We run the visitor centre at a recycling depot, and people keep asking to buy the tin-can robot in our display case. I'd like a proper one for the shop: a small standing robot figure built out of tin cans and other household odds and ends, for adults to put on a shelf. We collect both packaging and electronics, so it should show both. It has no power and no batteries. We sell from one picture, so every figure has to look the same. New parts are fine where real scrap won't repeat. Count on 50 a year.

People will play with it. Both arms should pose by hand, at least 60° either way from how it's displayed, and stay where they're put. Think of one reposing a week for three years. I'd also like one other small thing for fingers to fiddle with. Somebody will poke it in the eye, so allow 5 N on the edge of an eye. It has to stand on a level shelf whatever the arms are doing. The shelves have 300 mm clear height, with the fiddly bit in any position, and the feet may take up 100 by 60 mm. Keep it under 250 g so that it posts cheaply. It lives indoors in the dry.

Parts and outside work should come to about €50 a figure. The maker is a two-person craft workshop that works at the bench with hand tools. They can send small jobs out, but there's no money for moulds or press tools, and they can't seam cans.

## Design

**What the shelf and the fingers ask for**

The figure carries no payload. Four cases size it:
- an arm being bent by hand, then holding its pose against its own weight and its springy skin
- 5 N on the edge of an eye
- standing up with both arms forward
- 300 mm of height with every moving part at its worst

**1. Two stock cans make the body**

The workshop can't seam cans, so both cans are bought with one end already seamed on. The torso is a beaded food can, 73 × 109 mm. The head is a plain can, 53 × 56 mm. A second 109 mm can as the head would be simpler to buy. It would bring the figure to 234.5 + 53 = 287.5 mm, and an antenna wound out by almost 14 mm would then pass 300 mm. The small can wins.

Legs are wine corks, 24 × 40 mm, and feet are 43.5 mm jar lids. At 44 mm pitch the feet cover 87.5 × 43.5 mm. Lids of 53 mm would need at least 106 mm, over the 100 allowed. One 3.5 × 16 screw with a washer holds each end of each cork.

Sand in the torso would steady the figure, but 100 g of it on an estimated 175 g breaks the 250 g limit. The feet have to do the job alone.

**2. Arms that stay where they are put**

A chain of clamped ball joints would pose well, but each clamp has to be set by hand. Corrugated 20 mm conduit looks like a robot's arm and bends in any plane, but it springs back. I put one soft steel wire inside it and let the wire yield.

- Spring-back of a fully bent conduit: about 120 N·mm, an estimate still to be tested.
- Weight of the arm: 0.018 kg × 9.81 × 85 mm = 15 N·mm.
- 2 mm wire at yield: 235 × 2³ / 6 = 313 N·mm, against 135 needed.
- 1.5 mm wire: 235 × 1.5³ / 6 = 132 N·mm, which would creep back.

The wire would kink where it leaves a sharp hole. The spigots at both ends therefore flare at 40 mm radius, which keeps the strain near 1 / 41 = 2.4%.

At the hand the wire passes through a ring pull and hooks back through the cap's floor. The hook alone isn't enough. The wire can wander across the 14.1 mm bore, so a full bend could push it out by some 6 mm, and the hook is only 3.5 mm deep. It is also glued over 7 mm of parallel bore.

**3. Shoulders on a wall 0.18 mm thick**

Posing takes the wire's hardened 400 N·mm plus the conduit's 120, so 520 N·mm. Carried by one wall over a 20 mm saddle, that is a couple of 26 N bending thin sheet. I run a yoke across the can instead. Each shoulder cap has a 9.7 mm stem that passes the wall and is glued 14 mm deep in the yoke. The moment now goes to both walls as 520 / 73 = 7 N each, in the plane of the sheet.

The yoke is 64 mm long and 13 mm thick. Its corners sweep a 65.3 mm circle, so it passes the can's 66 mm mouth.

**4. A neck with one screw**

A black jar lid makes the collar. Its lugs leave 75.4 mm and the can's rim is 75.0, so it slips on and grips nothing. A post on the yoke rises to the collar. One screw, driven down through the open head, clamps the head and the collar onto that post, and presses the collar's gasket onto the can's rim.

**5. A face that can be poked, and an antenna to fiddle with**

Eyes are 29 mm cork cap plates with button pupils. A flat plate on a round lid touches along a line, so each sits on a 10.5 mm saddle shaped to the lid. It is glued, and tied through with 0.8 mm wire. With 5 N at the rim, the glue sees 5 × 14.5 / (π × 10.5³ / 32) = 0.6 MPa.

The antenna is an M6 × 30 thumb screw in a nut caged under the head's lid, with a lock nut on top. With the lock nut run up to the knob, it winds in by about 11 mm. The ear wire crosses 5.5 mm ahead of the axis, which leaves 5.5 − 3 − 1.2 = 1.3 mm between the two.

**6. Electronics on the chest**

Sawn-up scrap boards would be free, but no two match the picture or the holes. I have a board made, 26 × 63 mm, with a VGA and an HDMI socket. Nothing feeds it, and the figure has no cables. A packer fills the gap between the flat board and the round can, and is open behind the solder joints. The tightest solder tail clears the can by 0.9 mm. A screw into a block inside the can holds the bottom, and a wire tie through the VGA socket's flange holds the top. A polystyrene capacitor beside the board is glued by its leads.

**Making 50 a year**

- **Bought and pierced by hand:** cans, lids and cap plates.
- **Bought:** corks, conduit, buttons, thumb screw, sockets, capacitor, screws, washers and nuts.
- **Sintered from PA12 powder:** yoke, shoulder and hand caps, head liner, eye saddles, board packer, screw block. A mould at an assumed €3,000 would add €60 a figure in the first year, more than the whole budget. Sintering also allows the saddles' hollow undersides and the flared bores in one piece.
- **Laser-cut aluminium:** ring pulls (1 mm) and mouth (0.5 mm, two tabs folded). Both are tumbled to take off the edges.
- **Bent wire:** steel arm wires and ties, copper mouth stitch.
- **Cut to length:** aluminium ear wire, PVC ear sleeves.
- **Etched and populated by a board maker:** the FR4 chest board.

**Order of assembly**

1. Screw the feet to the corks, then the corks to the torso from inside, while its mouth is open.
2. Glue in the screw block. Fit the board, its tie and the capacitor.
3. Stitch the mouth to the head. Hang the yoke from collar and head by the neck screw, run down lightly, and lower it into the can.
4. Thread ring pull, hand cap, conduit and shoulder cap on each arm wire. Glue the stems into the yoke. The neck screw keeps the post upright while the epoxy sets.
5. Turn the face forward and tighten the neck screw. Push the ear wire through only now, because it leaves the driver just 4.3 mm beside the axis.
6. Build the lid with liner, nut and eyes, and glue it on. Screw in the antenna.

After step 6 the antenna and the feet can still be unscrewed. A broken arm wire can't be replaced without cutting glue. That keeps the shoulders simple, but it stays open until the wire is shown to last three years.

**Check against the brief**

- **Height 300 mm:** met. 234.5 mm, and about 248 with the antenna about to leave its nut. An arm held straight up stays below 123 + 112 + 34 = 269 mm.
- **Feet 100 × 60 mm:** met, 87.5 × 43.5.
- **Mass 250 g:** estimated at 175 to 195 g; to be weighed.
- **Arms 60° each way:** laid out for 75°, where the right conduit bends to 49 mm radius; to be tested.
- **Holding the pose:** 313 against 135 N·mm; to be tested, since the spring-back is an estimate.
- **Weekly posing for three years:** about 156 moves; to be tested. I expect 80 to 400 full swings and far more small ones, so someone who always bends an arm fully may break it early. This is the weakest point. 80 is short of 156, so the wire must change before release, for instance to seven 1 mm strands in wider bores: 7 × 39 = 273 N·mm at half the strain.
- **5 N on an eye:** 0.6 MPa in the glue, low for epoxy; the bond to lacquered tin and the lid's 0.18 mm wall under it are to be tested.
- **Standing in any pose:** to be tested. The centre of mass is estimated 8 mm ahead of the legs. Moving both arms 50 mm further forward adds 36 × 50 / 195 = 9 mm, and the feet reach 21 mm. A sloping shelf leaves little in hand.
- **Both kinds of waste, no power:** met.
- **A second thing to fiddle with:** met, the antenna.
- **All alike:** to be tested on a first batch. The parts and the arms' bends repeat, but the holes that place the face are pierced by hand.
- **No moulds, press tools or seaming:** met.
- **Indoors in the dry:** met. The steel is tinned, painted or plated, and dry air doesn't rust the bare cut edges.
- **€50:** not costed. Stock packaging, sintered nylon and hand piercing serve it. The made board works against it. All parts and outside work must be priced and added up before release.

design.py (build123d, millimetres) builds the pieces and their assembly, and ends with product, the parts list, where each made piece names the folder of its shop programs. Its other words: bodies: what moves as one, the first standing still; joins: how the copies of a body hold; joints: a tree, each at 0 in the pose drawn; after: joints that move first; holds_by: the pair that keeps a setting, or hand, or load; stops: copies that meet at the end of a range; loops: pins that close a linkage; order: each copy with the way it comes from, and how far; show: about six seconds of the product at work; comes_out: pulls right out; along: threaded on before the wire is fixed; flexes: a piece that bends as the hinge; in_place: wound, tied or threaded where it sits; limbs: a latch, tab or flap that bends as part of its piece; yearly: how many are made in a year; spec: the ratings, loads, sizes and flows of such a product. Part 1 of 2:

FILE: design.py
"""Robot a posable ornament of cans, jar lids, bottle caps, conduit, corks and a scrap circuit board."""

from math import asin, cos, radians, sin, sqrt, tan

from build123d import *


# Cans and lids: stock tinplate packaging, which comes seamed, lined and coated. Their holes are pierced by hand on a V-block.
tin = 0.18  # gauge
seam_h, rim_w, shelf_w = 3, 1.6, 3.5  # the top rims, and the shelves left of their ends
torso_d, torso_h, torso_neck = 73, 109, 1
bead_count, bead_pitch, bead_depth, first_bead = 17, 4, 0.7, 22
head_d, head_h = 53, 56
collar_d, collar_h, collar_dish = 80, 9.5, 0.6
collar_lugs, collar_flat, foot_lugs, foot_flat = 6, 0.7, 4, 0.3
lug_w, lug_lift, lug_ramp = 14, 0.7, 15
collar_mouth_d, foot_mouth_d = 75.4, 38  # between the lugs; the collar's pass the can's rim
head_cap_d, head_cap_h = 58, 14.5
foot_d, foot_h, foot_dish, foot_panel_d = 43.5, 9, 0.8, 29
curl_h = 1.2
gasket_t, gasket_w = 0.5, 3  # the lids' own gaskets, which seal nothing here
gasket_squeeze = 0.1  # the neck screw draws the collar's gasket onto the can's rim
collar_gasket_d, head_gasket_d, foot_gasket_d = 74, 54, 38.5

# Legs and neck
leg_pitch, leg_h, ankle_d, hip_d = 44, 40, 24, 22
screw_d, pilot_d, leg_screw_l, leg_hole_d = 3.5, 2.5, 16, 4
neck_hole_d, washer_t, nylon_pilot_d = 4, 0.8, 2.8
yoke_l, yoke_d, neck_post_d = 64, 13, 11  # passes the can's mouth; joins the shoulders and takes the neck screw
glue_play, lead_in = 0.3, 0.5  # on the diameter of each glued spigot, and the chamfer that starts it

# Heights above the table
ankle_z = foot_h - foot_dish
hip_z = ankle_z + leg_h
torso_z = hip_z - seam_h
collar_z = torso_z + torso_h - gasket_squeeze + gasket_t + tin - collar_h
head_z = collar_z + collar_h - collar_dish
crown_z = head_z + head_h + gasket_t + tin
head_cap_z = crown_z - head_cap_h
shoulder_z, mouth_z, ear_z, eye_z, knob_z = 123, 175.5, 189, 203, 227

# Face
eye_splay, eye_turns = 26, (0, 45)
eye_d, eye_h, eye_t, eye_hole_d = 29, 6, 0.3, 4.2
eye_grooves, eye_groove_r, eye_groove_at, eye_groove_slope = 4, 1.2, (12, 0, 3.1), 44
eye_notch, eye_notch_r = 1, 1.5
eye_saddle_d, eye_saddle_t = 10.5, 0.8  # beds the flat cup on the round lid
pupil_d, pupil_t, pupil_edge, pupil_pitch = 11.5, 2.2, 0.5, 3
tie_d, tie_hole_d, tie_tail = 0.8, 1.3, 3.5
mouth_d, mouth_t, mouth_ring_d, mouth_ring_w, mouth_ring_depth = 22, 0.5, 19.5, 0.3, 0.3
tab_w, tab_l, tab_x, tab_angle, tab_relief, tooth_h = 4.5, 4, 9.5, 150, 0.6, 1
stitch_d, stitch_pitch, stitch_hole_d, stitch_arch = 1.5, 6.5, 1.7, 0.35  # its bends wedge on the rims of the holes
stitch_tail, stitch_stand_off = 6, 1.1  # folded back against the inside of the head
ear_l, ear_bare, ear_wire_d, ear_sleeve_d, ear_sleeve_wall, ear_hole_d, ear_y, ear_chamfer = 75, 1.2, 2.4, 3.5, 0.5, 2.5, -5.5, 0.3
ear_root = sqrt((head_d / 2) ** 2 - (ear_y + ear_sleeve_d / 2) ** 2)
ear_sleeve_l = round(ear_l / 2 - ear_bare - ear_root, 1)

# Antenna
knob_d, knob_h, knob_step, knob_ribs, knob_rib_d = 20, 7.5, 1, 32, 1.2
antenna_d, antenna_pitch, antenna_l, antenna_af, antenna_head_h, antenna_hole_d = 6, 1, 30, 10, 4, 6.5
nut_h = 5.2  # ISO 4032 M6: one nut lies caged under the cap, and the lock nut on top jams the antenna
liner_d, liner_rim_w, liner_spokes, liner_spoke_w = 51.4, 4.5, 4, 4  # plugs the head's mouth under its cap
liner_hub_d, liner_floor, nut_play = 16, 1.5, 0.3  # cages the lower nut

# Arms. Each run of a conduit is (ribs, degrees of bend, roll of the bend from straight down).
arm_bend = 75  # each way from the pose, which bends the conduit to a radius of about 50
shoulder_skew = 14  # the figure stands with its left shoulder forward
tube_d, tube_root_d = 20, 15.8
tube_bore, tube_wall = 14.1, 0.3  # EN 61386 size 20; the wall is that of the ribs
rib_pitch, rib_w, rib_edge = 3.4, 2.4, 0.7
left_runs = [(2, 0, 0), (6, 18, -57), (2, 0, 0), (18, 15, -94), (3, 0, 0)]
right_runs = [(2, 0, 0), (17, 55, 68), (14, 0, 0)]
boss_d, boss_t = 16, 3
spigot_l, trumpet_r = 10, 40  # the spigot's bore flares, so that the wire bends over this radius and can't kink
wrist_seat_l = 6  # a hand cap's bore is parallel for this length before it flares, and the wire is glued in it
arm_wire_d, wire_hole_d, hook_r, wire_chamfer = 2, 2.4, 3, 0.3  # annealed steel
saddle_d, saddle_t = 20, 0.5  # beds a shoulder cap on the can and in its beads
socket_d, socket_flat, stem_l = 10, 4, 19  # a shoulder cap's stem passes the can's wall into the yoke
cap_wall, cap_edge, seal_h, seal_wall, thread_h = 1, 0.8, 2.5, 0.8, 0.6
shoulder_cap_d, shoulder_cap_h, shoulder_facets, shoulder_seal_d = 28.5, 11, 24, 22
left_cap_d, left_cap_h, right_cap_d, right_cap_h, hand_seal_d, cap_rib_d = 30, 10, 31, 13, 25.2, 0.8
hand_rib_groups, hand_group_ribs, hand_rib_step, left_first_rib, right_first_rib = 3, 22, 4.4, -10, 60
hand_turns = {1: -85, -1: -115}  # the way each wire hook lies
hook_x, hook_y, hook_tip = 6.5, -8, 2.5  # where the wire's tip comes back out of a hand cap
pull_t, pull_ring_d, pull_eye_d, pull_ring_at = 1, 21, 16.6, 19.5
pull_nose_r, pull_hole_d, pull_hole_at, pull_offset = 8.5, 8, 5, 3
pull_swings = {1: -17, -1: 10}
post_t, post_w, post_h, post_pitch = 2.5, 6, 7.5, 11  # two posts that a ring pull is glued to

# Chest board: u across from its middle, v up from its lower edge
board_w, board_h, board_t, board_z = 26, 63, 1.6, 64.5
board_step_u, board_step_v, board_shoulder_r, board_heel_r, board_corner_r = -2, 55, 5, 8, 1
board_screw_at, board_screw_l, board_hole_d = (7.7, 3), 16, 3.8
board_stand_off, packer_u, packer_w, packer_l = 1.5, -2, 14, 57.5  # the packer between the flat board and the round can
packer_spine_w, packer_foot_h, packer_head_h = 4.5, 5.8, 4  # it is open behind the sockets' solder joints
block_w, block_h, block_back = 12, 11, 22  # takes the board screw inside the can
board_eye_at, board_eye_d = (9, 60), 2.5
board_vias = [((4, 35.2 + 1.9 * k), 0.6) for k in range(8)] + [((2, v), 1) for v in (31.5, 41, 48, 58)] + [(at, 0.6) for at in ((4.8, 54), (3.4, 52.8), (4.8, 51.5))]
vga_v, vga_l, vga_w, vga_depth, vga_flange_t = 43.5, 30.8, 8.6, 4.2, 0.6  # slim DE-15 socket
vga_hole_pitch, vga_hole_d, vga_shell_l, vga_shell_w, vga_shell_depth, vga_shell_t = 25, 3, 16.3, 7.8, 5.6, 0.4
vga_pin_d, vga_pin_hole_d, vga_tail = 0.45, 0.7, 1.2
vga_pin_pitch, vga_pin_rows = 2.2, 1.6
vga_pins = [(vga_pin_rows * (k % 2 - 0.5), vga_pin_pitch * (7 - k) / 2) for k in range(15)]
vga_lug_w, vga_lug_h, vga_prong_w = 3.8, 4, 1.8
hdmi_v, hdmi_u, hdmi_depth, hdmi_w, hdmi_h, hdmi_t = 14.5, 4, 11, 14, 4.55, 0.5  # HDMI type A receptacle
hdmi_pads_u, hdmi_slot_w, hdmi_slots = 7.7, 0.9, [(-2.5, 2.7), (3.4, 1.7)]  # for the legs of its shell
hdmi_tail, hdmi_leg_play = 0.8, 0.7
hdmi_tab_w, hdmi_tab_h, hdmi_tab_hole_d = 6.5, 6.3, 2.5
hdmi_notch_d, hdmi_notch_pitch = 1, 8
hdmi_back, hdmi_latch = 3, (1.5, 4)  # the insert's block, and its lug in the shell's floor
board_tie_angles, board_tie_holes = (-5, 23), (tie_hole_d, 2.5)
capacitor_d, capacitor_l, capacitor_z, capacitor_angle = 5, 11, 123, -29
lead_d, lead_pitch, lead_l, lead_hole_d = 0.8, 15, 8, 1

BASE = (Align.CENTER, Align.CENTER, Align.MIN)
TOP = (Align.CENTER, Align.CENTER, Align.MAX)


def rounded(corners):
    """Lines and arcs through corners, each a point and the radius there."""
    points = [Vector(point) for point, _ in corners]
    edges, at = [], points[0]
    for before, here, after, (_, radius) in zip(points, points[1:], points[2:], corners[1:]):
        way_in, way_out = (here - before).normalized(), (after - here).normalized()
        back = radius * tan(radians(way_in.get_angle(way_out)) / 2)
        start, end = here - way_in * back, here + way_out * back
        if (start - at).length > 1e-5:
            edges.append(Edge.make_line(at, start))
        edges.append(Edge.make_tangent_arc(start, way_in, end))
        at = end
    return edges + [Edge.make_line(at, points[-1])]


def sheet_face(line, shift):
    """One face of a sheet whose middle runs through line (r, z, radius); it lies by shift to the left of the run."""
    points = [Vector(r, z) for r, z, _ in line]
    ways = [(b - a).normalized() for a, b in zip(points, points[1:])]
    corners = []
    for point, (_, _, radius), a, b in zip(points, line, ways[:1] + ways, ways + ways[-1:]):
        mitre = Vector(-a.Y - b.Y, a.X + b.X) / (1 + a.dot(b))
        corners.append((point + mitre * shift, radius - shift if a.cross(b).Z > 0 else radius + shift))
    return rounded(corners)


def sheet_section(line, thickness=tin):
    """The section of a round sheet piece, in the XZ plane."""
    left, right = sheet_face(line, thickness / 2), sheet_face(line, -thickness / 2)
    ends = [Edge.make_line(left[0] @ 0, right[0] @ 0), Edge.make_line(left[-1] @ 1, right[-1] @ 1)]
    return Plane.XZ * Face(Wire(left + right + ends))


def filled_section(line, shift, level):
    """All between one face of a round sheet, the axis and the height level, in the XZ plane."""
    face = sheet_face(line, shift)
    first, last = face[0] @ 0, face[-1] @ 1
    frame = Wire.make_polygon([last, (last.X, level), (0, level), (0, first.Y), first], close=False)
    return Plane.XZ * Face(Wire(face + frame.edges()))


def bent_wire(corners, diameter):
    path = Wire(rounded(corners))
    with BuildPart() as wire:
        with BuildSketch(Plane(path @ 0, z_dir=path % 0)):
            Circle(diameter / 2)
        sweep(path=path)
    return wire.part


def facing(angle, z, r=0):
    """A plane at radius r whose normal points outward, angle degrees from the front toward the left hand; its y is up."""
    out = Vector(sin(radians(angle)), -cos(radians(angle)), 0)
    return Plane(out * r + Vector(0, 0, z), x_dir=(-out.Y, out.X, 0), z_dir=out)


# ---------------------------------------------------------------- cans and lids


def bead_line(wall, beads):
    """Middle of a wall through its beads, from the top one down."""
    heights = [first_bead + k * bead_pitch for k in reversed(range(beads))]
    return [(wall - depth, z + step * bead_pitch, 1.5) for z in heights for depth, step in ((0, 0.4), (bead_depth, 0), (0, -0.4))]


def can_line(diameter, height, neck=0, beads=0):
    """Middle of a can body, from the shelf under its top rim down to the hook of its double seam."""
    wall, top, shelf = (diameter - tin) / 2, height - tin / 2, height - seam_h
    inner, outer, seam = wall - 0.6, wall - 0.6 + rim_w, wall - neck
    line = [(diameter / 2 - shelf_w, shelf, 0), (inner, shelf, 0.5), (inner, top, rim_w / 2), (outer, top, rim_w / 2),
            (outer, shelf, 0.5), (wall, shelf - 0.8, 0.5), *bead_line(wall, beads)]
    if neck:
        line += [(wall, seam_h + 2, 1), (seam, seam_h + 0.6, 0.6)]
    return line + [(seam, 1.5 * tin, tin), (seam + 2 * tin, 1.5 * tin, tin), (seam + 2 * tin, seam_h - 3 * tin, 0)]


def seam_line(radius):
    """Rim of a can end, hooked round a body of that middle radius. Its inside is."""
    top, outer = seam_h - tin / 2, radius + 3 * tin
    return [(radius - tin, tin / 2, 2 * tin), (outer, tin / 2, 2 * tin), (outer, top, tin), (radius + tin, top, tin), (radius + tin, 4 * tin, 0)]


def torso_end_line():
    """Ring beads and a flat land for the legs."""
    seam, land = (torso_d - tin) / 2 - torso_neck, seam_h + tin / 2
    panel = [(0, land + 1, 0), (8, land + 1, 2), (9.5, land + 0.5, 2), (13, land + 0.5, 2), (14.5, land, 2), (28.5, land, 2),
             (30.5, land + 0.9, 2), (32.5, land, 2), (seam - tin, land, 0.6)]
    return panel + seam_line(seam)


def head_end_line():
    """Stepped down to its middle, which lies on the collar under the neck screw."""
    seam, low = (head_d - tin) / 2, tin / 2
    panel = [(neck_hole_d / 2, low, 0), (8, low, 2), (11, seam_h / 2, 2), (16, seam_h / 2, 2), (19, seam_h, 2), (seam - tin, seam_h, 0.6)]
    return panel + seam_line(seam)


def skirt_line(diameter):
    """Foot of a lid's skirt, curled inward."""
    wall, inner, low, r = (diameter - tin) / 2, (diameter + tin) / 2 - curl_h, tin / 2, (curl_h - tin) / 2
    return [(wall, low, r), (inner, low, r), (inner, curl_h, 0)]


torso_line = can_line(torso_d, torso_h, torso_neck, bead_count)
head_line = can_line(head_d, head_h)
collar_top, head_cap_top, foot_top = collar_h - tin / 2, head_cap_h - tin / 2, foot_h - tin / 2
collar_line = [(neck_hole_d / 2, collar_top - collar_dish, 0), (31, collar_top - collar_dish, 2), (33, collar_top, 2),
               (37.6, collar_top, 1), ((collar_d - tin) / 2, collar_top - 2.4, 2), *skirt_line(collar_d)]
head_cap_line = [(antenna_hole_d / 2, head_cap_top, 0), ((head_cap_d - tin) / 2, head_cap_top, 1.8), *skirt_line(head_cap_d)]
foot_line = [(leg_hole_d / 2, foot_top - foot_dish, 0), (foot_panel_d / 2 - 0.8, foot_top - foot_dish, 1),
             (foot_panel_d / 2 + 0.8, foot_top, 1), ((foot_d - tin) / 2, foot_top, 2.2), *skirt_line(foot_d)]

# Holes in walls: the plane they are pierced from, their places on it, their diameter
torso_holes = [
    *[(facing(angle - shoulder_skew, shoulder_z - torso_z), [(0, 0)], socket_d) for angle in (90, -90)],
    *[(facing(angle, board_z + vga_v + vga_hole_pitch / 2 - torso_z), [(0, 0)], d) for angle, d in zip(board_tie_angles, board_tie_holes)],
    (facing(0, board_z - torso_z), [board_screw_at], board_hole_d),
    (facing(capacitor_angle, capacitor_z - torso_z), [(-lead_pitch / 2, 0), (lead_pitch / 2, 0)], lead_hole_d),
]
head_holes = [
    (facing(0, mouth_z - head_z), [(-stitch_pitch / 2, 0), (stitch_pitch / 2, 0)], stitch_hole_d),
    *[(facing(90 * side, ear_z - head_z), [(side * ear_y, 0)], ear_hole_d) for side in (1, -1)],
]
head_cap_holes = [(facing(side * eye_splay, eye_z - head_cap_z), [(-pupil_pitch / 2, 0), (pupil_pitch / 2, 0)], tie_hole_d) for side in (1, -1)]
leg_places = [(-leg_pitch / 2, 0), (leg_pitch / 2, 0)]
torso_end_holes = [(Plane.XY, leg_places, leg_hole_d)]


def round_tin(line, holes=()):
    """A round tinplate piece with its pierced holes."""
    with BuildPart() as piece:
        revolve(sheet_section(line), Axis.Z)
        for plane, places, diameter in holes:
            with BuildSketch(plane):
                with Locations(*places):
                    Circle(diameter / 2)
            extrude(amount=torso_d, mode=Mode.SUBTRACT)
    return piece.part


def make_torso():
    return round_tin(torso_line, torso_holes)  # the side weld, at the back, is left off


def make_torso_end():
    return round_tin(torso_end_line(), torso_end_holes)


def make_head():
    return round_tin(head_line, head_holes)


def make_head_end():
    return round_tin(head_end_line())


def make_head_cap():
    return round_tin(head_cap_line, head_cap_holes)


def twist_off(line, diameter, height, lugs, flat_depth, mouth, first_lug):
    """A jar lid. At each lug its skirt is flat, and its curl is pressed up and inward."""
    flat, base = diameter / 2 - flat_depth, (Align.CENTER, Align.MIN)
    lug_planes = [facing(90 + first_lug + 360 * k / lugs, 0, mouth / 2) for k in range(lugs)]
    with BuildPart() as envelope:
        revolve(filled_section(line[:-2] + [(mouth / 2, tin / 2, 0)], tin / 2, 0), Axis.Z)
    with BuildPart() as pressed:
        with BuildSketch():
            RegularPolygon(diameter / 2, lugs, major_radius=False, rotation=first_lug + 180 / lugs)
            RegularPolygon(flat - tin, lugs, major_radius=False, rotation=first_lug + 180 / lugs, mode=Mode.SUBTRACT)
        extrude(amount=height)
        with BuildSketch(*lug_planes):
            Trapezoid(lug_w + 1, lug_lift + tin, lug_ramp, align=base)
        extrude(amount=diameter / 4)
        add(envelope.part, mode=Mode.INTERSECT)
    with BuildPart() as lid:
        revolve(sheet_section(line), Axis.Z)
        add(pressed.part)
        with BuildSketch():
            RegularPolygon(flat, lugs, major_radius=False, rotation=first_lug + 180 / lugs)
        extrude(amount=height, mode=Mode.INTERSECT)
        with BuildSketch(*lug_planes):
            Trapezoid(lug_w, lug_lift, lug_ramp, align=base)
        extrude(amount=diameter / 4, mode=Mode.SUBTRACT)
    return lid.part


def make_foot():
    return twist_off(foot_line, foot_d, foot_h, foot_lugs, foot_flat, foot_mouth_d, 45)


def make_collar():
    return twist_off(collar_line, collar_d, collar_h, collar_lugs, collar_flat, collar_mouth_d, 90)


def gasket(diameter):
    with BuildPart() as ring:
        with BuildSketch():
            Circle(diameter / 2)
            Circle(diameter / 2 - gasket_w, mode=Mode.SUBTRACT)
        extrude(amount=gasket_t)
    return ring.part


def make_collar_gasket():
    return gasket(collar_gasket_d)


def make_head_gasket():
    return gasket(head_gasket_d)


def make_foot_gasket():
    return gasket(foot_gasket_d)


def make_leg():
    """Wine cork, narrower at the end that sat in the bottle."""
    with BuildPart() as cork:
        with BuildSketch(Plane.XZ):
            with BuildLine():
                Polyline((hip_d / 2, leg_h), (0, leg_h), (0, 0), (ankle_d / 2, 0))
                TangentArc((ankle_d / 2, 0), (hip_d / 2, leg_h), tangent=(0, 1))
            make_face()
        revolve(axis=Axis.Z)
        fillet(cork.edges().filter_by(GeomType.CIRCLE).filter_by(lambda edge: edge.is_closed), 0.8)
        with Locations(Plane.XY.offset(leg_h), Plane((0, 0, 0), z_dir=(0, 0, -1))):
            Cylinder(pilot_d / 2, leg_screw_l, align=TOP, mode=Mode.SUBTRACT)  # pricked with an awl at assembly
    return cork.part


def socket_section(play=0):
    """The yoke's bore, or with play a shoulder cap's stem; the flat, toward -x, keys the one to the other."""
    with BuildSketch(mode=Mode.PRIVATE) as section:
        Circle((socket_d - play) / 2)
        with Locations((play / 2 - socket_flat, 0)):
            Rectangle(socket_d, socket_d, align=(Align.MAX, Align.CENTER), mode=Mode.SUBTRACT)
    return section.sketch


def make_yoke():
    """Lies along x from shoulder to shoulder, so that an arm's moment goes to both walls of the can; its post stands under the collar."""
    post_h, bore = head_z - tin - shoulder_z, socket_section()
    with BuildPart() as yoke:
        Cylinder(yoke_d / 2, yoke_l, rotation=(0, 90, 0))
        Cylinder(neck_post_d / 2, post_h, align=BASE)
        with BuildSketch(Plane((0, 0, 0), x_dir=(0, 0, -1), z_dir=(1, 0, 0))):
            add(bore)
        extrude(amount=yoke_l, both=True, mode=Mode.SUBTRACT)
        for end in (yoke.faces().sort_by(Axis.X)[k] for k in (0, -1)):
            chamfer(end.inner_wires()[0].edges(), lead_in)
        with Locations((0, 0, post_h)):
            CounterSinkHole(nylon_pilot_d / 2, neck_hole_d / 2, post_h, 90)
    return yoke.part


# ---------------------------------------------------------------- face and antenna

eye_line = [(0, eye_t / 2, 0), (7, eye_t / 2, 6), (10, 2, 1.5), (11.4, 4, 1.2), (13.4, 4.9, 1.2), (eye_d / 2 + 1.1, eye_h + 1, 0)]


def eye_form(shift):
    """The solid on the hollow side of one face of an eye cup; four grooves run out over its step and rim."""
    with BuildPart() as form:
        revolve(filled_section(eye_line, shift, 2 * eye_h), Axis.Z)
        with PolarLocations(0, eye_grooves), Locations(Location(eye_groove_at, (0, eye_groove_slope, 0))):
            Cylinder(eye_groove_r + shift, 2.5 * eye_h, mode=Mode.SUBTRACT)
    return form.part


def eye_outline():
    """The prism that an eye cup is trimmed to, notched at each groove."""
    with BuildPart() as prism:
        with BuildSketch():
            Circle(eye_d / 2)
            with PolarLocations(eye_d / 2 - eye_notch + eye_notch_r, eye_grooves):
                Circle(eye_notch_r, mode=Mode.SUBTRACT)
        extrude(amount=2 * eye_h, both=True)
    return prism.part


def make_eye_cup():
    """Cap plate of a sparkling-wine cork."""
    with BuildPart() as cup:
        add(eye_form(-eye_t / 2))
        add(eye_form(eye_t / 2), mode=Mode.SUBTRACT)
        add(eye_outline(), mode=Mode.INTERSECT)
        Hole(eye_hole_d / 2)  # pierced by hand
    return cup.part


def make_eye_saddle():
    """Glued between the head cap's skirt, which it touches at z = 0, and an eye cup's back; the tie's legs pass its two holes."""
    with BuildPart() as saddle:
        with Locations((0, 0, eye_saddle_t)):
            Cylinder(eye_saddle_d / 2, eye_saddle_d, align=TOP)
        with Locations((0, 0, -head_cap_d / 2)):
            Cylinder(head_cap_d / 2, 2 * eye_saddle_d, rotation=(90, 0, 0), mode=Mode.SUBTRACT)
        with GridLocations(pupil_pitch, 0, 2, 1):
            Hole(tie_hole_d / 2)
    return saddle.part


def make_pupil():
    """Four-hole button."""
    with BuildPart() as button:
        Cylinder(pupil_d / 2, pupil_t, align=BASE)
        fillet(button.edges().sort_by(Axis.Z)[-1], pupil_edge)
        with PolarLocations(pupil_pitch / 2, 4):
            Hole(tie_hole_d / 2)
    return button.part


def staple(pitch, top, bottom, tail, diameter, stand_off=0):
    """Corners of a stitch that lies on the height top, and whose tails are folded down until they bear on the height bottom."""
    x, high, low = pitch / 2, top + diameter / 2, bottom - diameter / 2
    leg = [(-tail, low), (0, low - stand_off), (0, high)]
    return [((side * x, y, z), diameter) for side in (-1, 1) for y, z in leg[::-side]]


def inside_of(diameter, x):
    """How far the inside of a round wall lies behind its front, x to the side."""
    return sqrt((diameter / 2 - tin) ** 2 - x**2) - diameter / 2


eye_tie_path = staple(pupil_pitch, eye_saddle_t + eye_t + pupil_t, inside_of(head_cap_d, pupil_pitch / 2), tie_tail, tie_d)
stitch_path = staple(stitch_pitch, mouth_t + stitch_arch, inside_of(head_d, stitch_pitch / 2), stitch_tail, stitch_d, stitch_stand_off)


def make_eye_tie():
    return bent_wire(eye_tie_path, tie_d)


def make_mouth_stitch():
    return bent_wire(stitch_path, stitch_d)


tab_teeth = [(tab_l - tooth_h * (k % 2), tab_w * (k / 4 - 0.5)) for k in range(5)]


def make_mouth():
    """Bright disc with a ring groove and two toothed tabs folded over it."""
    hinge = Axis((tab_x, 0, 2 * mouth_t), (0, -1, 0))
    with BuildPart() as tab:
        with BuildSketch(Plane.XY.shift_origin((tab_x, 0, 0))):
            Polygon((0, -tab_w / 2), *tab_teeth, (0, tab_w / 2), align=None)
        extrude(amount=mouth_t)
    with BuildPart() as folded:
        with BuildSketch(Plane.YZ.offset(tab_x)):
            Rectangle(tab_w, mouth_t, align=(Align.CENTER, Align.MIN))
        revolve(axis=hinge, revolution_arc=tab_angle)
        add(tab.part.rotate(hinge, tab_angle))
    with BuildPart() as mouth:
        with BuildSketch():
            Circle(mouth_d / 2)
            with PolarLocations(tab_x, 2):
                Rectangle(mouth_d, tab_w + 2 * tab_relief, align=(Align.MIN, Align.CENTER), mode=Mode.SUBTRACT)
            with GridLocations(stitch_pitch, 0, 2, 1):
                Circle(stitch_hole_d / 2, mode=Mode.SUBTRACT)
        extrude(amount=mouth_t)
        with BuildSketch(Plane.XY.offset(mouth_t)):
            Circle((mouth_ring_d + mouth_ring_w) / 2)
            Circle((mouth_ring_d - mouth_ring_w) / 2, mode=Mode.SUBTRACT)
            Rectangle(mouth_d, tab_w + 4 * tab_relief, mode=Mode.SUBTRACT)
        extrude(amount=-mouth_ring_depth, mode=Mode.SUBTRACT)
        with PolarLocations(0, 2):
            add(folded.part)
    return mouth.part


def make_ear_wire():
    with BuildPart() as wire:
        Cylinder(ear_wire_d / 2, ear_l)
        chamfer(wire.edges().filter_by(GeomType.CIRCLE), ear_chamfer)
    return wire.part


def make_ear_sleeve():
    with BuildPart() as sleeve:
        Cylinder(ear_sleeve_d / 2, ear_sleeve_l, align=BASE)
        Hole(ear_sleeve_d / 2 - ear_sleeve_wall)
    return sleeve.part


def make_head_liner():
    """Its top, on z = 0, is glued under the head cap; its rim is glued in the head's mouth and on the shelf there."""
    depth = gasket_t + seam_h - tin / 2
    with BuildPart() as liner:
        with Locations((0, 0, -depth)):
            Cylinder((liner_d - glue_play) / 2, depth - 2 * gasket_t, align=BASE)
        chamfer(liner.edges().sort_by(Axis.Z)[0], lead_in)
        Cylinder((head_gasket_d - glue_play) / 2 - gasket_w, depth, align=TOP)
        with BuildSketch():
            Circle(liner_d / 2 - liner_rim_w)
            with PolarLocations(0, liner_spokes):
                Rectangle(liner_d, liner_spoke_w, align=(Align.MIN, Align.CENTER), mode=Mode.SUBTRACT)
        extrude(amount=-depth, mode=Mode.SUBTRACT)
        Cylinder(liner_hub_d / 2, nut_h + liner_floor, align=TOP)
        with BuildSketch():
            RegularPolygon((antenna_af + nut_play) / 2, 6, major_radius=False)  # for an ISO 4032 M6 nut
        extrude(amount=-nut_h, mode=Mode.SUBTRACT)
        Hole(antenna_hole_d / 2)
    return liner.part


def make_knob():
    """Head of the thumb screw, moulded round the screw's hexagon."""
    core = make_antenna_screw()
    with BuildPart() as knob:
        Cylinder(knob_d / 2 - knob_step, knob_h, align=BASE)
        fillet(knob.edges().filter_by(GeomType.CIRCLE), knob_step / 2)
        with BuildSketch(Plane.XY.offset(knob_step)):
            Circle(knob_d / 2 - knob_rib_d / 3)
            with PolarLocations((knob_d - knob_rib_d) / 2, knob_ribs):
                Circle(knob_rib_d / 2)
        extrude(amount=knob_h - 2 * knob_step)
        add(core, mode=Mode.SUBTRACT)
    return knob.part


# ---------------------------------------------------------------- arms

arm_runs = {1: left_runs, -1: right_runs}
shoulder_r = torso_d / 2 + saddle_t
tube_start = shoulder_r + cap_wall + boss_t


def along(runs, ribs):
    """The place so many ribs along a conduit: z along it, x the side that is down at the shoulder."""
    place = Location()
    for count, bend, roll in runs:
        part = max(0, min(ribs, count))
        if bend:
            radius = count * rib_pitch / radians(bend)
            place *= Rot(0, 0, roll) * Pos(radius, 0, 0) * Rot(0, bend * part / count, 0) * Pos(-radius, 0, 0) * Rot(0, 0, -roll)
        else:
            place *= Pos(0, 0, part * rib_pitch)
        ribs -= count
    return place


def rib_count(runs):
    return sum(count for count, _, _ in runs)


def arm_corners(runs):
    """Corner and radius of each bend of a conduit."""
    corners = []
    for k, (count, bend, _) in enumerate(runs):
        if bend:
            radius = count * rib_pitch / radians(bend)
            corners.append((along(runs, rib_count(runs[:k])) * Pos(0, 0, radius * tan(radians(bend / 2))), radius))
    return corners


def shoulder(side):
    """On the can's axis, z toward that shoulder and x down; side 1 is the left."""
    return Location(Plane((0, 0, shoulder_z), x_dir=(0, 0, -1), z_dir=facing(90 * side - shoulder_skew, 0).z_dir))


def tube_place(side):
    return shoulder(side) * Pos(0, 0, tube_start)


def elbow(side):
    """The middle of a conduit, seen from its start."""
    return along(arm_runs[side], rib_count(arm_runs[side]) / 2)


def arm_end(side):
    """The back of a hand cap, seen from the start of its conduit; x is the way that the wire passes the ring pull."""
    return along(arm_runs[side], rib_count(arm_runs[side])) * Pos(0, 0, boss_t) * Rot(0, 0, hand_turns[side])


def hand(side):
    return tube_place(side) * arm_end(side)


def conduit(runs):
    """Corrugated 20 mm conduit (EN 61386), bent as posed and cut in a groove at each end."""
    count = rib_count(runs)
    path = Wire(rounded([((0, 0, 0), 0), *[(place.position, r) for place, r in arm_corners(runs)], (along(runs, count).position, 0)]))
    ribs = [along(runs, k + 0.5) for k in range(count)]
    with BuildPart() as rib:
        Cylinder(tube_d / 2, rib_w)
        fillet(rib.edges().filter_by(GeomType.CIRCLE), rib_edge)
    with BuildPart() as hollow:
        Cylinder(tube_d / 2 - tube_wall, rib_w - 2 * tube_wall)
        fillet(hollow.edges().filter_by(GeomType.CIRCLE), rib_edge - tube_wall)
    with BuildPart() as tube:
        with BuildSketch():
            Circle(tube_root_d / 2)
        sweep(path=path)
        with Locations(*ribs):
            add(rib.part)
            add(hollow.part, mode=Mode.SUBTRACT)
        with BuildSketch():
            Circle(tube_bore / 2)
        sweep(path=path, mode=Mode.SUBTRACT)
    return tube.part


def make_left_arm():
    return conduit(left_runs)


def make_right_arm():
    return conduit(right_runs)


def spigot(seat_l=0):
    """The boss on z = 0 that a conduit bears on, and the spigot that it is glued over; past seat_l the wire's bore flares toward the conduit."""
    r, bore, top = (tube_bore - glue_play) / 2, wire_hole_d / 2, boss_t + spigot_l
    mouth = bore + trumpet_r - sqrt(trumpet_r**2 - (top - seat_l) ** 2)
    with BuildPart() as part:
        with BuildSketch(Plane.XZ):
            with BuildLine():
                if seat_l:
                    Line((bore, seat_l), (bore, 0))
                Polyline((bore, 0), (boss_d / 2, 0), (boss_d / 2, boss_t), (r, boss_t), (r, top - lead_in), (r - lead_in, top),
                         (mouth + lead_in, top))
                flare = TangentArc((bore, seat_l), (mouth, top), tangent=(0, 1), mode=Mode.PRIVATE).edge().trim(0, 1 - lead_in / (top - seat_l))
                add(flare)
                Line(flare @ 1, (mouth + lead_in, top))
            make_face()
        revolve(axis=Axis.Z)
    return part.part


def bottle_cap(diameter, height, seal_d):
    """Closed top on z = 0, with a plug seal, two thread beads and a hole for the arm wire."""
    bore = diameter / 2 - cap_wall
    with BuildPart() as cap:
        Cylinder(diameter / 2, height, align=BASE)
        fillet(cap.edges().sort_by(Axis.Z)[0], cap_edge)
        with BuildSketch(Plane.XY.offset(cap_wall)):
            Circle(bore)
        extrude(amount=height, mode=Mode.SUBTRACT)
        with BuildSketch(Plane.XZ):
            with Locations((seal_d / 2, cap_wall)):
                Rectangle(seal_wall, seal_h, align=(Align.MAX, Align.MIN))
            for z in (height - 2.5, height - 5.5):  # the thread's turns as rings
                Polygon((bore, z + 0.9), (bore - thread_h, z + 0.4), (bore - thread_h, z - 0.4), (bore, z - 0.9), align=None)
        revolve(axis=Axis.Z)
        Hole(wire_hole_d / 2)
    return cap.part


def make_shoulder_cap():
    """Its back is on z = 0, with the saddle and the stem behind it; x points down the can."""
    skirt, wall = shoulder_cap_d - cap_rib_d * 0.75, (torso_d - tin) / 2
    stem, plug = socket_section(glue_play), spigot()
    can_axis = Plane((shoulder_z - torso_z, 0, -shoulder_r), x_dir=(0, 0, -1), z_dir=(-1, 0, 0))
    with BuildPart() as can:
        revolve(filled_section([(wall, torso_h, 0), *bead_line(wall, bead_count), (wall, seam_h, 0)], tin / 2, 0), Axis.Z)
    with BuildPart() as cap:
        Cylinder(saddle_d / 2, stem_l, align=TOP)
        add(can_axis * can.part, mode=Mode.SUBTRACT)
        with BuildSketch():
            add(stem)
        extrude(amount=-stem_l)
        chamfer(cap.faces().sort_by(Axis.Z)[0].edges(), lead_in)
        with Locations(Plane((0, 0, -stem_l), z_dir=(0, 0, -1))):
            Hole(wire_hole_d / 2)
        with Locations((0, 0, cap_wall)):
            add(plug)
        add(bottle_cap(skirt, shoulder_cap_h, shoulder_seal_d))
        with BuildSketch(Plane.XY.offset(cap_edge)):
            with PolarLocations((shoulder_cap_d - cap_rib_d) / 2, shoulder_facets):
                Circle(cap_rib_d / 2)
        extrude(amount=shoulder_cap_h - cap_edge - cap_wall)
        with BuildSketch(Plane.XY.offset(shoulder_cap_h)):
            Circle(shoulder_cap_d / 2 + 0.1)
            Circle(skirt / 2 - cap_wall, mode=Mode.SUBTRACT)
        extrude(amount=-cap_wall)
    return cap.part


def hand_cap(diameter, height, first_rib):
    skirt, plug = diameter - cap_rib_d * 0.75, spigot(wrist_seat_l)
    with BuildPart() as cap:
        add(bottle_cap(skirt, height, hand_seal_d))
        add(plug, rotation=(180, 0, 0))
        with BuildSketch(Plane.XY.offset(cap_edge)):
            with PolarLocations(0, hand_rib_groups, start_angle=first_rib):
                with PolarLocations((diameter - cap_rib_d) / 2, hand_group_ribs, angular_range=hand_group_ribs * hand_rib_step):
                    Circle(cap_rib_d / 2)
        extrude(amount=height - cap_edge - cap_wall)
        with BuildSketch(Plane.XY.offset(cap_wall)):
            with Locations((pull_offset - (pull_t + post_t) / 2, 0)), GridLocations(0, post_pitch, 1, 2):
                RectangleRounded(post_t, post_w, 0.5)
        extrude(amount=post_h)
        with Locations((hook_x, hook_y)):
            Cylinder(wire_hole_d / 2, 3 * cap_wall, mode=Mode.SUBTRACT)
    return cap.part


def make_left_hand_cap():
    return hand_cap(left_cap_d, left_cap_h, left_first_rib)


def make_right_hand_cap():
    return hand_cap(right_cap_d, right_cap_h, right_first_rib)


pull_ring_y = pull_ring_at - pull_hole_at


def pull_outline():
    nose_y = pull_nose_r - pull_hole_at
    flare = asin((pull_ring_d / 2 - pull_nose_r) / (pull_ring_y - nose_y))
    (nose, left_nose), (ring, left_ring) = [[Vector(side * r * cos(flare), y - r * sin(flare)) for side in (1, -1)]
                                            for r, y in ((pull_nose_r, nose_y), (pull_ring_d / 2, pull_ring_y))]
    return [Edge.make_line(nose, ring), Edge.make_three_point_arc(ring, (0, pull_ring_y + pull_ring_d / 2), left_ring),
            Edge.make_line(left_ring, left_nose), Edge.make_three_point_arc(left_nose, (0, -pull_hole_at), nose)]


def make_ring_pull():
    """Food-can tab; its origin is the centre of the hole in its nose."""
    with BuildPart() as pull:
        with BuildSketch():
            make_face(pull_outline())
            Circle(pull_hole_d / 2, mode=Mode.SUBTRACT)
            with Locations((0, pull_ring_y)):
                Circle(pull_eye_d / 2, mode=Mode.SUBTRACT)
        extrude(amount=pull_t)
    return pull.part


def pull_hole_z(side):
    """Height of a ring pull's nose hole when its nose stands on the cap's floor."""
    return cap_wall + pull_nose_r - (pull_nose_r - pull_hole_at) * cos(radians(pull_swings[side]))


def pull_place(side):
    return hand(side) * Location(Plane.YZ.offset(pull_offset - pull_t / 2)) * Pos(0, pull_hole_z(side)) * Rot(0, 0, pull_swings[side])


def arm_wire_path(side):
    """From the end of the shoulder cap's stem along the conduit, through the ring pull's nose, and back out of the hand cap."""
    loop_z = pull_hole_z(side) - (pull_hole_d - arm_wire_d) / 2
    turns = [(0, 0, loop_z), (hook_x, 0, loop_z), (hook_x, hook_y, loop_z), (hook_x, hook_y, -hook_tip)]
    hook = [(arm_end(side) * Pos(turn), hook_r) for turn in turns]
    tail = Pos(0, 0, shoulder_r - stem_l - tube_start)
    return [(place.position, radius) for place, radius in [(tail, 0), *arm_corners(arm_runs[side]), *hook]]


def arm_wire(side):
    bent = bent_wire(arm_wire_path(side), arm_wire_d)
    with BuildPart() as wire:
        add(bent)
        chamfer(wire.faces().filter_by(GeomType.PLANE).edges(), wire_chamfer)
    return wire.part


def make_left_arm_wire():
    return arm_wire(1)


def make_right_arm_wire():
    return arm_wire(-1)


# ---------------------------------------------------------------- chest

board_r = torso_d / 2 + board_stand_off
board_plane = facing(0, board_z, board_r)
board_outline = [((-board_w / 2, 0), board_heel_r), ((board_w / 2, 0), 0.3), ((board_w / 2, board_h), board_corner_r),
                 ((board_step_u, board_h), board_corner_r), ((board_step_u, board_step_v), 0.5), ((-board_w / 2, board_step_v), board_shoulder_r)]
board_edges = rounded([((0, 0), 0), *board_outline[1:], board_outline[0], ((0, 0), 0)])
vga_pins_u = board_w / 2 - vga_depth / 2
board_holes = [(board_screw_at, board_hole_d), (board_eye_at, board_eye_d), *board_vias,
               *[((vga_pins_u + u, vga_v + v), vga_pin_hole_d) for u, v in vga_pins]]


def make_chest_board():
    with BuildPart() as board:
        with BuildSketch():
            make_face(board_edges)
            for place, diameter in board_holes:
                with Locations(place):
                    Circle(diameter / 2, mode=Mode.SUBTRACT)
            for u, length in hdmi_slots:
                with Locations((hdmi_pads_u + u, hdmi_v)), GridLocations(0, hdmi_w + hdmi_t, 1, 2):
                    SlotOverall(length, hdmi_slot_w, mode=Mode.SUBTRACT)
        extrude(amount=board_t)
    return board.part


def make_board_packer():
    """Its flat face is on z = 0, against the board's back: a spine, a foot under the screw and a head under the tie."""
    corner = (Align.MIN, Align.MIN)
    with BuildPart() as packer:
        with BuildSketch():
            with Locations((packer_u, 0)):
                Rectangle(packer_w, packer_l, align=corner)
            with Locations((packer_u + packer_spine_w, packer_foot_h)):
                RectangleRounded(packer_w, packer_l - packer_foot_h - packer_head_h, 0.5, align=corner, mode=Mode.SUBTRACT)
            with Locations(board_screw_at):
                Circle(board_hole_d / 2, mode=Mode.SUBTRACT)
        extrude(amount=-torso_d / 4)
        with Locations((0, 0, -board_r)):
            Cylinder(torso_d / 2, 3 * packer_l, rotation=(90, 0, 0), mode=Mode.SUBTRACT)
    return packer.part


def make_screw_block():
    """Lies in the torso's two lowest beads, which keep it from turning; built about the torso's axis."""
    wall, front = (torso_d - tin) / 2, facing(0, board_z - torso_z, block_back)
    line = [(wall, first_bead + block_h, 0), *bead_line(wall, 2), (wall, first_bead - block_h, 0)]
    with BuildPart() as block:
        revolve(filled_section(line, -tin / 2, 0), Axis.Z)
        with BuildSketch(front):
            with Locations(board_screw_at):
                RectangleRounded(block_w, block_h, 1)
                Circle(nylon_pilot_d / 2, mode=Mode.SUBTRACT)
        extrude(amount=torso_d / 2, mode=Mode.INTERSECT)
    return block.part


def d_section(length, width):
    """The D of a D-sub socket, its short side up."""
    with BuildSketch(mode=Mode.PRIVATE) as section:
        Trapezoid(length + 1, width, 80)
        fillet(section.vertices(), width / 4)
    return section.sketch


vga_face = Plane((0, 0, vga_w / 2), x_dir=(0, 1, 0), z_dir=(1, 0, 0))
vga_bore = (vga_shell_l - 2 * vga_shell_t, vga_shell_w - 2 * vga_shell_t)


def make_vga_body():
    """Insulator of the VGA socket, with its pins; its flange face is on x = 0 and it stands on z = 0."""
    insert = d_section(*vga_bore)
    with BuildPart() as body:
        with BuildSketch(vga_face):
            RectangleRounded(vga_l, vga_w, 0.5)
            with GridLocations(vga_hole_pitch, 0, 2, 1):
                Circle(vga_hole_d / 2, mode=Mode.SUBTRACT)
        extrude(amount=-vga_depth)
        with BuildSketch(vga_face):
            add(insert)
        extrude(amount=vga_flange_t + vga_shell_depth + 0.3)
        with BuildSketch(vga_face.offset(vga_flange_t + 1)):
            with Locations((0.55, 2), (-0.55, 0), (0.55, -2)), GridLocations(2.29, 0, 5, 1):
                Circle(0.55)
        extrude(amount=vga_shell_depth, mode=Mode.SUBTRACT)
        with Locations((-vga_depth / 2, 0)), Locations(*vga_pins):
            Cylinder(vga_pin_d / 2, board_t + vga_tail, align=TOP)
    return body.part


def make_vga_lug():
    """Earth lug on the insulator's back; its prong stands in the board's plated eye."""
    prong_y = board_eye_at[1] - vga_v
    with BuildPart() as lug:
        with BuildSketch(Plane.YZ.offset(-vga_depth)):
            with Locations((prong_y + vga_prong_w / 2, 0)):
                Rectangle(vga_lug_w, vga_lug_h, align=(Align.MAX, Align.MIN))
                Rectangle(vga_prong_w, board_t + vga_tail, align=(Align.MAX, Align.MAX))
        extrude(amount=-vga_shell_t)
    return lug.part


def make_vga_shell():
    outside, inside = d_section(vga_shell_l, vga_shell_w), d_section(*vga_bore)
    with BuildPart() as shell:
        with BuildSketch(vga_face):
            RectangleRounded(vga_l, vga_w, 1)
            with GridLocations(vga_hole_pitch, 0, 2, 1):
                Circle(vga_hole_d / 2, mode=Mode.SUBTRACT)
        extrude(amount=vga_flange_t)
        with BuildSketch(vga_face):
            add(outside)
        extrude(amount=vga_flange_t + vga_shell_depth)
        with BuildSketch(vga_face):
            add(inside)
        extrude(amount=vga_flange_t + vga_shell_depth, mode=Mode.SUBTRACT)
    return shell.part


def hdmi_section(grow):
    """The mouth of an HDMI type A receptacle, grown on all sides."""
    w, low, high = hdmi_w / 2 + grow, hdmi_t - grow, hdmi_t + hdmi_h + grow
    return [(w - 1.8, low), (w, low + 1.6), (w, high), (-w, high), (-w, low + 1.6), (1.8 - w, low)]


def make_hdmi_shell():
    """Its back is on x = 0 and it stands on z = 0; two spring fingers in its roof, a screw tab at its mouth, four legs."""
    roof = hdmi_h + 2 * hdmi_t
    with BuildPart() as shell:
        with BuildSketch(Plane.YZ) as section:
            Polygon(*hdmi_section(hdmi_t), align=None)
            fillet(section.vertices(), 0.8)
            Polygon(*hdmi_section(0), align=None, mode=Mode.SUBTRACT)
        extrude(amount=hdmi_depth)
        with BuildSketch(Plane.XY.offset(roof)):
            with Locations((3.2, -4.5), (3.2, 4.5)):
                Rectangle(5.4, 2.4, align=(Align.MIN, Align.CENTER))
                Rectangle(4.9, 1.4, align=(Align.MIN, Align.CENTER), mode=Mode.SUBTRACT)
            with GridLocations(0, hdmi_notch_pitch, 1, 2):
                Circle(hdmi_notch_d / 2)
        extrude(amount=-hdmi_t, mode=Mode.SUBTRACT)
        with BuildSketch(Plane.XY.offset(roof / 2)):
            for u, length in hdmi_slots:
                with Locations((hdmi_pads_u + u - hdmi_u, 0)), GridLocations(0, hdmi_w + hdmi_t, 1, 2):
                    Rectangle(length - hdmi_leg_play, hdmi_t)
        extrude(amount=-roof / 2 - board_t - hdmi_tail)
        with Locations((hdmi_back / 2, 0)):
            Box(*hdmi_latch, hdmi_t, align=BASE, mode=Mode.SUBTRACT)
        with BuildSketch(Plane.YZ.offset(hdmi_depth)) as tab:
            with Locations((0, roof)):
                Rectangle(hdmi_tab_w, hdmi_tab_h, align=(Align.CENTER, Align.MIN))
            fillet(tab.vertices().group_by(Axis.Y)[-1], hdmi_tab_w / 2 - 0.3)
            with Locations((0, roof + hdmi_tab_h - hdmi_tab_w / 2)):
                Circle(hdmi_tab_hole_d / 2, mode=Mode.SUBTRACT)
        extrude(amount=-hdmi_t)
    return shell.part


def make_hdmi_insert():
    with BuildPart() as insert:
        with BuildSketch(Plane.YZ):
            Polygon(*hdmi_section(0), align=None)
        extrude(amount=hdmi_back)
        with Locations((hdmi_back / 2, 0)):
            Box(*hdmi_latch, hdmi_t, align=BASE)
        with BuildSketch(Plane.YZ):
            with Locations((0, hdmi_t + hdmi_h / 2 + 0.3)):
                Rectangle(11, 1.3)
        extrude(amount=hdmi_depth - 1)
    return insert.part


def board_tie_corners():
    """Out of the can, over the board's upper tab, through the VGA socket's upper eye, and back into the can."""
    z, inner = board_z + vga_v + vga_hole_pitch / 2, torso_d / 2 - tin - bead_depth - tie_d / 2
    face = board_r + board_t
    eye = face + (vga_w - vga_hole_d + tie_d) / 2
    first, last = board_tie_angles
    points = [facing(first, z - tie_tail, inner).origin, facing(first, z, inner).origin, facing(first, z, face + tie_d).origin,
              Vector(board_w / 2 - vga_depth - tie_d / 2, -eye, z), facing(last, z, eye / cos(radians(last))).origin,
              facing(last, z, inner).origin, facing(last, z - tie_tail, inner).origin]
    return [(point, tie_d) for point in points]


board_tie_path = board_tie_corners()


def make_board_tie():
    return bent_wire(board_tie_path, tie_d)


def make_capacitor():
    with BuildPart() as body:
        Cylinder(capacitor_d / 2, capacitor_l, rotation=(0, 90, 0))
        fillet(body.edges().filter_by(GeomType.CIRCLE), 0.8)
        Cylinder(lead_d / 2, capacitor_l, rotation=(0, 90, 0), mode=Mode.SUBTRACT)
    return body.part


def make_capacitor_leads():
    x = lead_pitch / 2
    return bent_wire([(point, lead_d) for point in ((-x, 0, -lead_l), (-x, 0, 0), (x, 0, 0), (x, 0, -lead_l))], lead_d)


# ---------------------------------------------------------------- standard parts


def screw(outline, head_top, recess_d):
    """A screw from its half outline, with a cross recess."""
    with BuildPart() as part:
        with BuildSketch(Plane.XZ):
            Polygon(*outline, align=None)
        revolve(axis=Axis.Z)
        with BuildPart(Plane.XY.offset(head_top), mode=Mode.SUBTRACT):
            Cone(recess_d / 5, recess_d / 2, recess_d / 2, align=TOP)
            with BuildSketch(Plane.XY.offset(head_top)):
                Rectangle(recess_d, recess_d / 4)
                Rectangle(recess_d / 4, recess_d)
            extrude(amount=-recess_d, mode=Mode.INTERSECT)
    return part.part


def make_leg_screw():
    r = screw_d / 2
    return screw([(0, -leg_screw_l), (0.35, -leg_screw_l), (r, 2.8 - leg_screw_l), (r, 0), (3.3, 0), (3.3, 1.7), (2.25, 2.9), (0, 2.9)], 2.9, 3.8)


def make_board_screw():
    r = screw_d / 2
    return screw([(0, -board_screw_l), (0.15, -board_screw_l), (r, 4.2 - board_screw_l), (r, -r), (screw_d, 0), (0, 0)], 0, 4.2)


def make_washer():
    with BuildPart() as washer:
        Cylinder(4.5, washer_t, align=BASE)
        Hole(2.15)
    return washer.part


def make_antenna_nut():
    r, corner, bevel = antenna_af / 2, antenna_af / sqrt(3) + 0.1, 0.6
    with BuildPart() as nut:
        with BuildSketch(Plane.XZ):
            Polygon((antenna_d / 2, 0), (r - 0.1, 0), (corner, bevel), (corner, nut_h - bevel), (r - 0.1, nut_h), (antenna_d / 2, nut_h), align=None)
        revolve(axis=Axis.Z)
        with BuildSketch():
            RegularPolygon(r, 6, major_radius=False)
        extrude(amount=nut_h, mode=Mode.INTERSECT)
    return nut.part

def make_antenna_screw():
    with BuildPart() as bolt:
        with Locations((0, 0, knob_step)):
            Cylinder(antenna_d / 2, antenna_l + knob_step, align=TOP)
        chamfer(bolt.edges().sort_by(Axis.Z)[0], 0.6)
        with BuildSketch(Plane.XY.offset(knob_step)):
            RegularPolygon(antenna_af / 2, 6, major_radius=False)  # inside the knob
        extrude(amount=antenna_head_h)
    return bolt.part


if __name__ == "__main__":
    flip = Rot(180, 0, 0)
    legs = [Pos(*place) for place in leg_places]
    eyes = [Location(facing(side * eye_splay, eye_z, head_cap_d / 2)) for side in (-1, 1)]
    mouth_place = Location(facing(0, mouth_z, head_d / 2))
    ears = Pos(0, ear_y, ear_z) * Rot(0, 90, 0)
    chest = Location(board_plane)
    vga_place, hdmi_place = chest * Pos(board_w / 2, vga_v, board_t), chest * Pos(hdmi_u, hdmi_v, board_t)
    capacitor_place = Location(facing(capacitor_angle, capacitor_z, (torso_d + capacitor_d) / 2))
    foot, foot_gasket, leg, leg_screw, washer = make_foot(), make_foot_gasket(), make_leg(), make_leg_screw(), make_washer()
    eye_saddle, eye_cup, pupil, eye_tie = make_eye_saddle(), make_eye_cup(), make_pupil(), make_eye_tie()
    ear_sleeve, shoulder_cap, ring_pull, antenna_nut = make_ear_sleeve(), make_shoulder_cap(), make_ring_pull(), make_antenna_nut()

    assembly = Compound(children=[
        Pos(0, 0, torso_z) * make_torso(),  # Torso-1
        Pos(0, 0, torso_z) * make_torso_end(),  # Torso end-1
        *[place * foot for place in legs],  # Foot
        *[place * Pos(0, 0, foot_h - tin - gasket_t) * foot_gasket for place in legs],  # Foot gasket
        *[place * Pos(0, 0, ankle_z) * leg for place in legs],  # Leg
        *[place * Pos(0, 0, ankle_z - tin) * flip * washer for place in legs],  # Washer
        *[place * Pos(0, 0, ankle_z - tin - washer_t) * flip * leg_screw for place in legs],  # Leg screw
        *[place * Pos(0, 0, hip_z + tin) * washer for place in legs],  # Washer
        *[place * Pos(0, 0, hip_z + tin + washer_t) * leg_screw for place in legs],  # Leg screw
        chest * make_chest_board(),  # Chest board-1
        chest * make_board_packer(),  # Board packer-1
        Pos(0, 0, torso_z) * make_screw_block(),  # Screw block-1
        vga_place * make_vga_body(),  # VGA body-1
        vga_place * make_vga_shell(),  # VGA shell-1
        vga_place * make_vga_lug(),  # VGA lug-1
        hdmi_place * make_hdmi_shell(),  # HDMI shell-1
        hdmi_place * make_hdmi_insert(),  # HDMI insert-1
        chest * Pos(*board_screw_at, board_t + screw_d - board_hole_d / 2) * Rot(0, 0, -15) * make_board_screw(),  # Board screw-1
        Pos() * make_board_tie(),  # Board tie-1
        capacitor_place * make_capacitor(),  # Capacitor-1
        capacitor_place * make_capacitor_leads(),  # Capacitor leads-1
        Pos(0, 0, shoulder_z) * Rot(0, 0, -shoulder_skew) * make_yoke(),  # Yoke-1
        *[shoulder(side) * Pos(0, 0, shoulder_r) * shoulder_cap for side in (1, -1)],  # Shoulder cap
        tube_place(1) * make_left_arm(),  # Left arm-1
        tube_place(-1) * make_right_arm(),  # Right arm-1
        tube_place(1) * make_left_arm_wire(),  # Left arm wire-1
        tube_place(-1) * make_right_arm_wire(),  # Right arm wire-1
        hand(1) * make_left_hand_cap(),  # Left hand cap-1
        hand(-1) * make_right_hand_cap(),  # Right hand cap-1
        *[pull_place(side) * ring_pull for side in (1, -1)],  # Ring pull
        Pos(0, 0, collar_z) * make_collar(),  # Collar-1
        Pos(0, 0, torso_z + torso_h - gasket_squeeze) * make_collar_gasket(),  # Collar gasket-1
        Pos(0, 0, head_z) * make_head(),  # Head-1
        Pos(0, 0, head_z) * make_head_end(),  # Head end-1
        Pos(0, 0, head_z + tin) * washer,  # Washer-5
        Pos(0, 0, head_z + tin + washer_t) * leg_screw,  # Neck screw-1
        mouth_place * make_mouth(),  # Mouth-1
        mouth_place * make_mouth_stitch(),  # Mouth stitch-1
        ears * make_ear_wire(),  # Ear wire-1
        *[ears * turn * Pos(0, 0, ear_root) * ear_sleeve for turn in (Rot(), flip)],  # Ear sleeve
        Pos(0, 0, head_cap_z) * make_head_cap(),  # Head cap-1
        Pos(0, 0, head_z + head_h) * make_head_gasket(),  # Head gasket-1
        Pos(0, 0, crown_z - tin) * make_head_liner(),  # Head liner-1
        *[place * eye_saddle for place in eyes],  # Eye saddle
        *[place * Pos(0, 0, eye_saddle_t) * Rot(0, 0, turn) * eye_cup for place, turn in zip(eyes, eye_turns)],  # Eye cup
        *[place * Pos(0, 0, eye_saddle_t + eye_t) * pupil for place in eyes],  # Pupil
        *[place * eye_tie for place in eyes],  # Eye tie
        *[Pos(0, 0, z) * antenna_nut for z in (crown_z - tin - nut_h, crown_z)],  # Antenna nut
        Pos(0, 0, knob_z) * make_antenna_screw(),  # Antenna screw-1
        Pos(0, 0, knob_z) * make_knob(),  # Knob-1
    ])


def made(folder, material, finish, **more):
    return {"folder": folder, "material": material, "finish": finish, **more}


def bought(name, material, finish, grams, **more):
    return {"bought": name, "material": material, "finish": finish, "grams": grams, **more}


def way(place):
    """The z direction of a place."""
    return list(Plane(place).z_dir)


def arm_hinge(side):
    middle = Plane(tube_place(side) * elbow(side))
    return {"at": list(middle.origin), "axis": list(-middle.y_dir), "range": [-arm_bend, arm_bend]}


def forearm_box(side):
    """Holds all of an arm wire that lies beyond the elbow."""
    reach = rib_count(arm_runs[side]) * rib_pitch
    return [[-reach, -reach, elbow(side).position.Z], [reach, reach, reach + right_cap_h]]


tinplate = "steel DC01"
vga, hdmi, capacitor = "VGA socket DE-15, slim, right-angle", "HDMI type A receptacle with screw tab", "polystyrene capacitor 1 nF 160 V, axial"
food_can, small_can = "beaded food can 73 x 109, one end open", "plain food can 53 x 56, one end open"
black_lid, white_lid, gold_lid = "twist-off jar lid 80 x 9.5, black", "deep jar lid 58 x 14.5, white", "twist-off jar lid 43.5 x 9, gold"
thumb_screw = "knurled thumb screw M6 x 30, black plastic head 20"
conduit_grams_a_mm = 0.04
nut_run = 360 * (knob_z - crown_z - nut_h) / antenna_pitch
antenna_out = 360 * (crown_z + nut_h + 1 + antenna_l - knob_z) / antenna_pitch
arms = [(1, 1, "Left"), (2, -1, "Right")]

product = {
    "name": "Robot tin-can figure",
    "yearly": 50,
    "pieces": {
        "Torso": bought(food_can, tinplate, "polished tin", 39),
        "Torso end": bought(food_can, tinplate, "polished tin", 8),
        "Head": bought(small_can, tinplate, "polished tin", 15),
        "Head end": bought(small_can, tinplate, "#9a9270 gloss paint", 5),
        "Collar": bought(black_lid, tinplate, "gloss black paint", 10.5),
        "Collar gasket": bought(black_lid, "rubber", "white rubber", 0.4),
        "Head cap": bought(white_lid, tinplate, "#e6eaf5 paint", 7.5),
        "Head gasket": bought(white_lid, "rubber", "white rubber", 0.3),
        "Foot": bought(gold_lid, tinplate, "brass-coloured lacquer", 4),
        "Foot gasket": bought(gold_lid, "rubber", "white rubber", 0.2),
        "Eye cup": bought("sparkling-wine cap plate 29, plain", tinplate, "polished tin", 1.8),
        "Pupil": bought("four-hole button 11.5 (18 ligne)", "acetal (POM)", "black plastic", 0.3),
        "Yoke": made("yoke", "PA12", "white plastic"),
        "Head liner": made("head_liner", "PA12", "white plastic"),
        "Eye saddle": made("eye_saddle", "PA12", "black plastic"),
        "Eye tie": made("eye_tie", "mild steel S235", "zinc steel"),
        "Mouth": made("mouth", "aluminium 3003-H14", "aluminium"),
        "Mouth stitch": made("mouth_stitch", "copper", "#b01822 paint"),
        "Ear wire": made("ear_wire", "aluminium 6061-T6", "aluminium"),
        "Ear sleeve": made("ear_sleeve", "PVC", "black plastic"),
        "Shoulder cap": made("shoulder_cap", "PA12", "white plastic"),
        **{f"{name} arm wire": made(f"{name.lower()}_arm_wire", "mild steel S235", "black paint") for _, _, name in arms},
        "Left hand cap": made("left_hand_cap", "PA12", "#222c78 plastic"),
        "Right hand cap": made("right_hand_cap", "PA12", "#261f2e plastic"),
        "Ring pull": made("ring_pull", "aluminium 5052-H32", "aluminium"),
        "Chest board": made("chest_board", "FR4", "#8c2234 plastic"),
        "Board packer": made("board_packer", "PA12", "black plastic"),
        "Screw block": made("screw_block", "PA12", "black plastic"),
        "Board tie": made("board_tie", "mild steel S235", "zinc steel"),
        **{f"{name} arm": bought(f"corrugated polyamide conduit 20, bore {tube_bore}, EN 61386, {rib_count(arm_runs[side]) * rib_pitch:.0f} long",
                                 "PA6", "#dc3c55 plastic", round(rib_count(arm_runs[side]) * rib_pitch * conduit_grams_a_mm, 1), flexible=True)
           for _, side, name in arms},
        "Leg": bought("wine cork 24 x 40", "cork", "#1e1b1e matt paint", 4),
        "VGA body": bought(vga, "PBT-GF30", "#2f5f90 plastic", 2.5),
        "VGA shell": bought(vga, tinplate, "nickel", 1.5),
        "VGA lug": bought(vga, "brass C260", "tin", 0.07),
        "HDMI shell": bought(hdmi, "brass C260", "nickel", 1.7),
        "HDMI insert": bought(hdmi, "PBT-GF30", "black plastic", 0.5),
        "Capacitor": bought(capacitor, "PS", "#a9c595 plastic", 0.4),
        "Capacitor leads": bought(capacitor, "copper", "tin", 0.1),
        "Leg screw": {"bought": "TAPPING 3.5x16"},
        "Board screw": {"bought": "WOOD 3.5x16", "finish": "yellow zinc"},
        "Neck screw": {"bought": "TAPPING 3.5x16"},
        "Washer": {"bought": "ISO7089 M4"},
        "Antenna screw": bought(thumb_screw, "mild steel S235", "zinc steel", 9,
                                threads=[{"male": True, "d": antenna_d, "pitch": antenna_pitch, "from": [0, 0, 0], "to": [0, 0, -antenna_l]}]),
        "Knob": bought(thumb_screw, "PA6", "black plastic", 2),
        "Antenna nut": {"bought": "ISO4032 M6"},
    },
    "bodies": {
        "figure": ["Torso-1"],
        "left hand": ["Left hand cap-1", "Ring pull-1"],
        "right hand": ["Right hand cap-1", "Ring pull-2"],
        "antenna": ["Antenna screw-1", "Knob-1"],
        "lock nut": ["Antenna nut-2"],
    },
    # The glue is gap-filling epoxy
    "joins": [
        ["VGA body-1", "Chest board-1", "solder"], ["HDMI shell-1", "Chest board-1", "solder"],
        ["Board tie-1", "VGA body-1", "tie"], ["Board tie-1", "Torso-1", "tie"], ["Capacitor leads-1", "Torso-1", "glue"],
        ["Board packer-1", "Chest board-1", "glue"], ["Screw block-1", "Torso-1", "glue"],
        *[[f"Shoulder cap-{k}", other, "glue"] for k, _, name in arms for other in ("Torso-1", "Yoke-1", f"{name} arm-1", f"{name} arm wire-1")],
        *[[f"{name} hand cap-1", other, "glue"] for k, _, name in arms for other in (f"{name} arm-1", f"Ring pull-{k}")],
        *[[f"Ear sleeve-{k}", "Ear wire-1", "glue"] for k in (1, 2)],
        *[[f"Eye tie-{k}", other, "tie"] for k in (1, 2) for other in (f"Pupil-{k}", f"Eye cup-{k}", "Head cap-1")],
        *[[f"Eye saddle-{k}", other, "glue"] for k in (1, 2) for other in (f"Eye cup-{k}", "Head cap-1")],
        ["Head liner-1", "Head cap-1", "glue"], ["Head liner-1", "Head-1", "glue"],
    ],
    "joints": [
        # An arm bends all along its length and in any plane
        *[{"name": f"{name.lower()} arm", "type": "hinge", "on": "figure", "moves": f"{name.lower()} hand", **arm_hinge(side),
           "flexes": f"{name} arm-1", "holds_by": [f"{name.lower()} wire", f"{name} hand cap-1"]} for _, side, name in arms],
        {"name": "antenna", "type": "screw", "on": "figure", "moves": "antenna", "at": [0, 0, crown_z], "axis": [0, 0, 1],
         "pitch": antenna_pitch, "range": [-nut_run, antenna_out], "after": {"lock nut": nut_run}, "comes_out": True,
         "holds_by": ["Antenna nut-2", "Head cap-1"]},
        {"name": "lock nut", "type": "screw", "on": "antenna", "moves": "lock nut", "at": [0, 0, crown_z], "axis": [0, 0, 1],
         "pitch": antenna_pitch, "range": [0, nut_run], "holds_by": ["Antenna nut-2", "Head cap-1"]},
    ],
    # The wire in each conduit bends with it, since it is hooked and glued in the hand cap. It is meant to yield: its 310 to 400 N mm
    # keep the pose against the 120 with which a fully bent conduit springs back and the 15 of the arm's weight.
    "limbs": [{"name": f"{name.lower()} wire", "of": f"{name} arm wire-1", "box": forearm_box(side), **arm_hinge(side)} for _, side, name in arms],
    # Each wire is glued with epoxy in its hand cap's seat and under its hook, so that it can neither slide out nor tilt there
    "loops": [{"between": [f"{name.lower()} hand", f"{name.lower()} wire"], "at": list(hand(side).position), "axis": way(hand(side))}
              for _, side, name in arms],
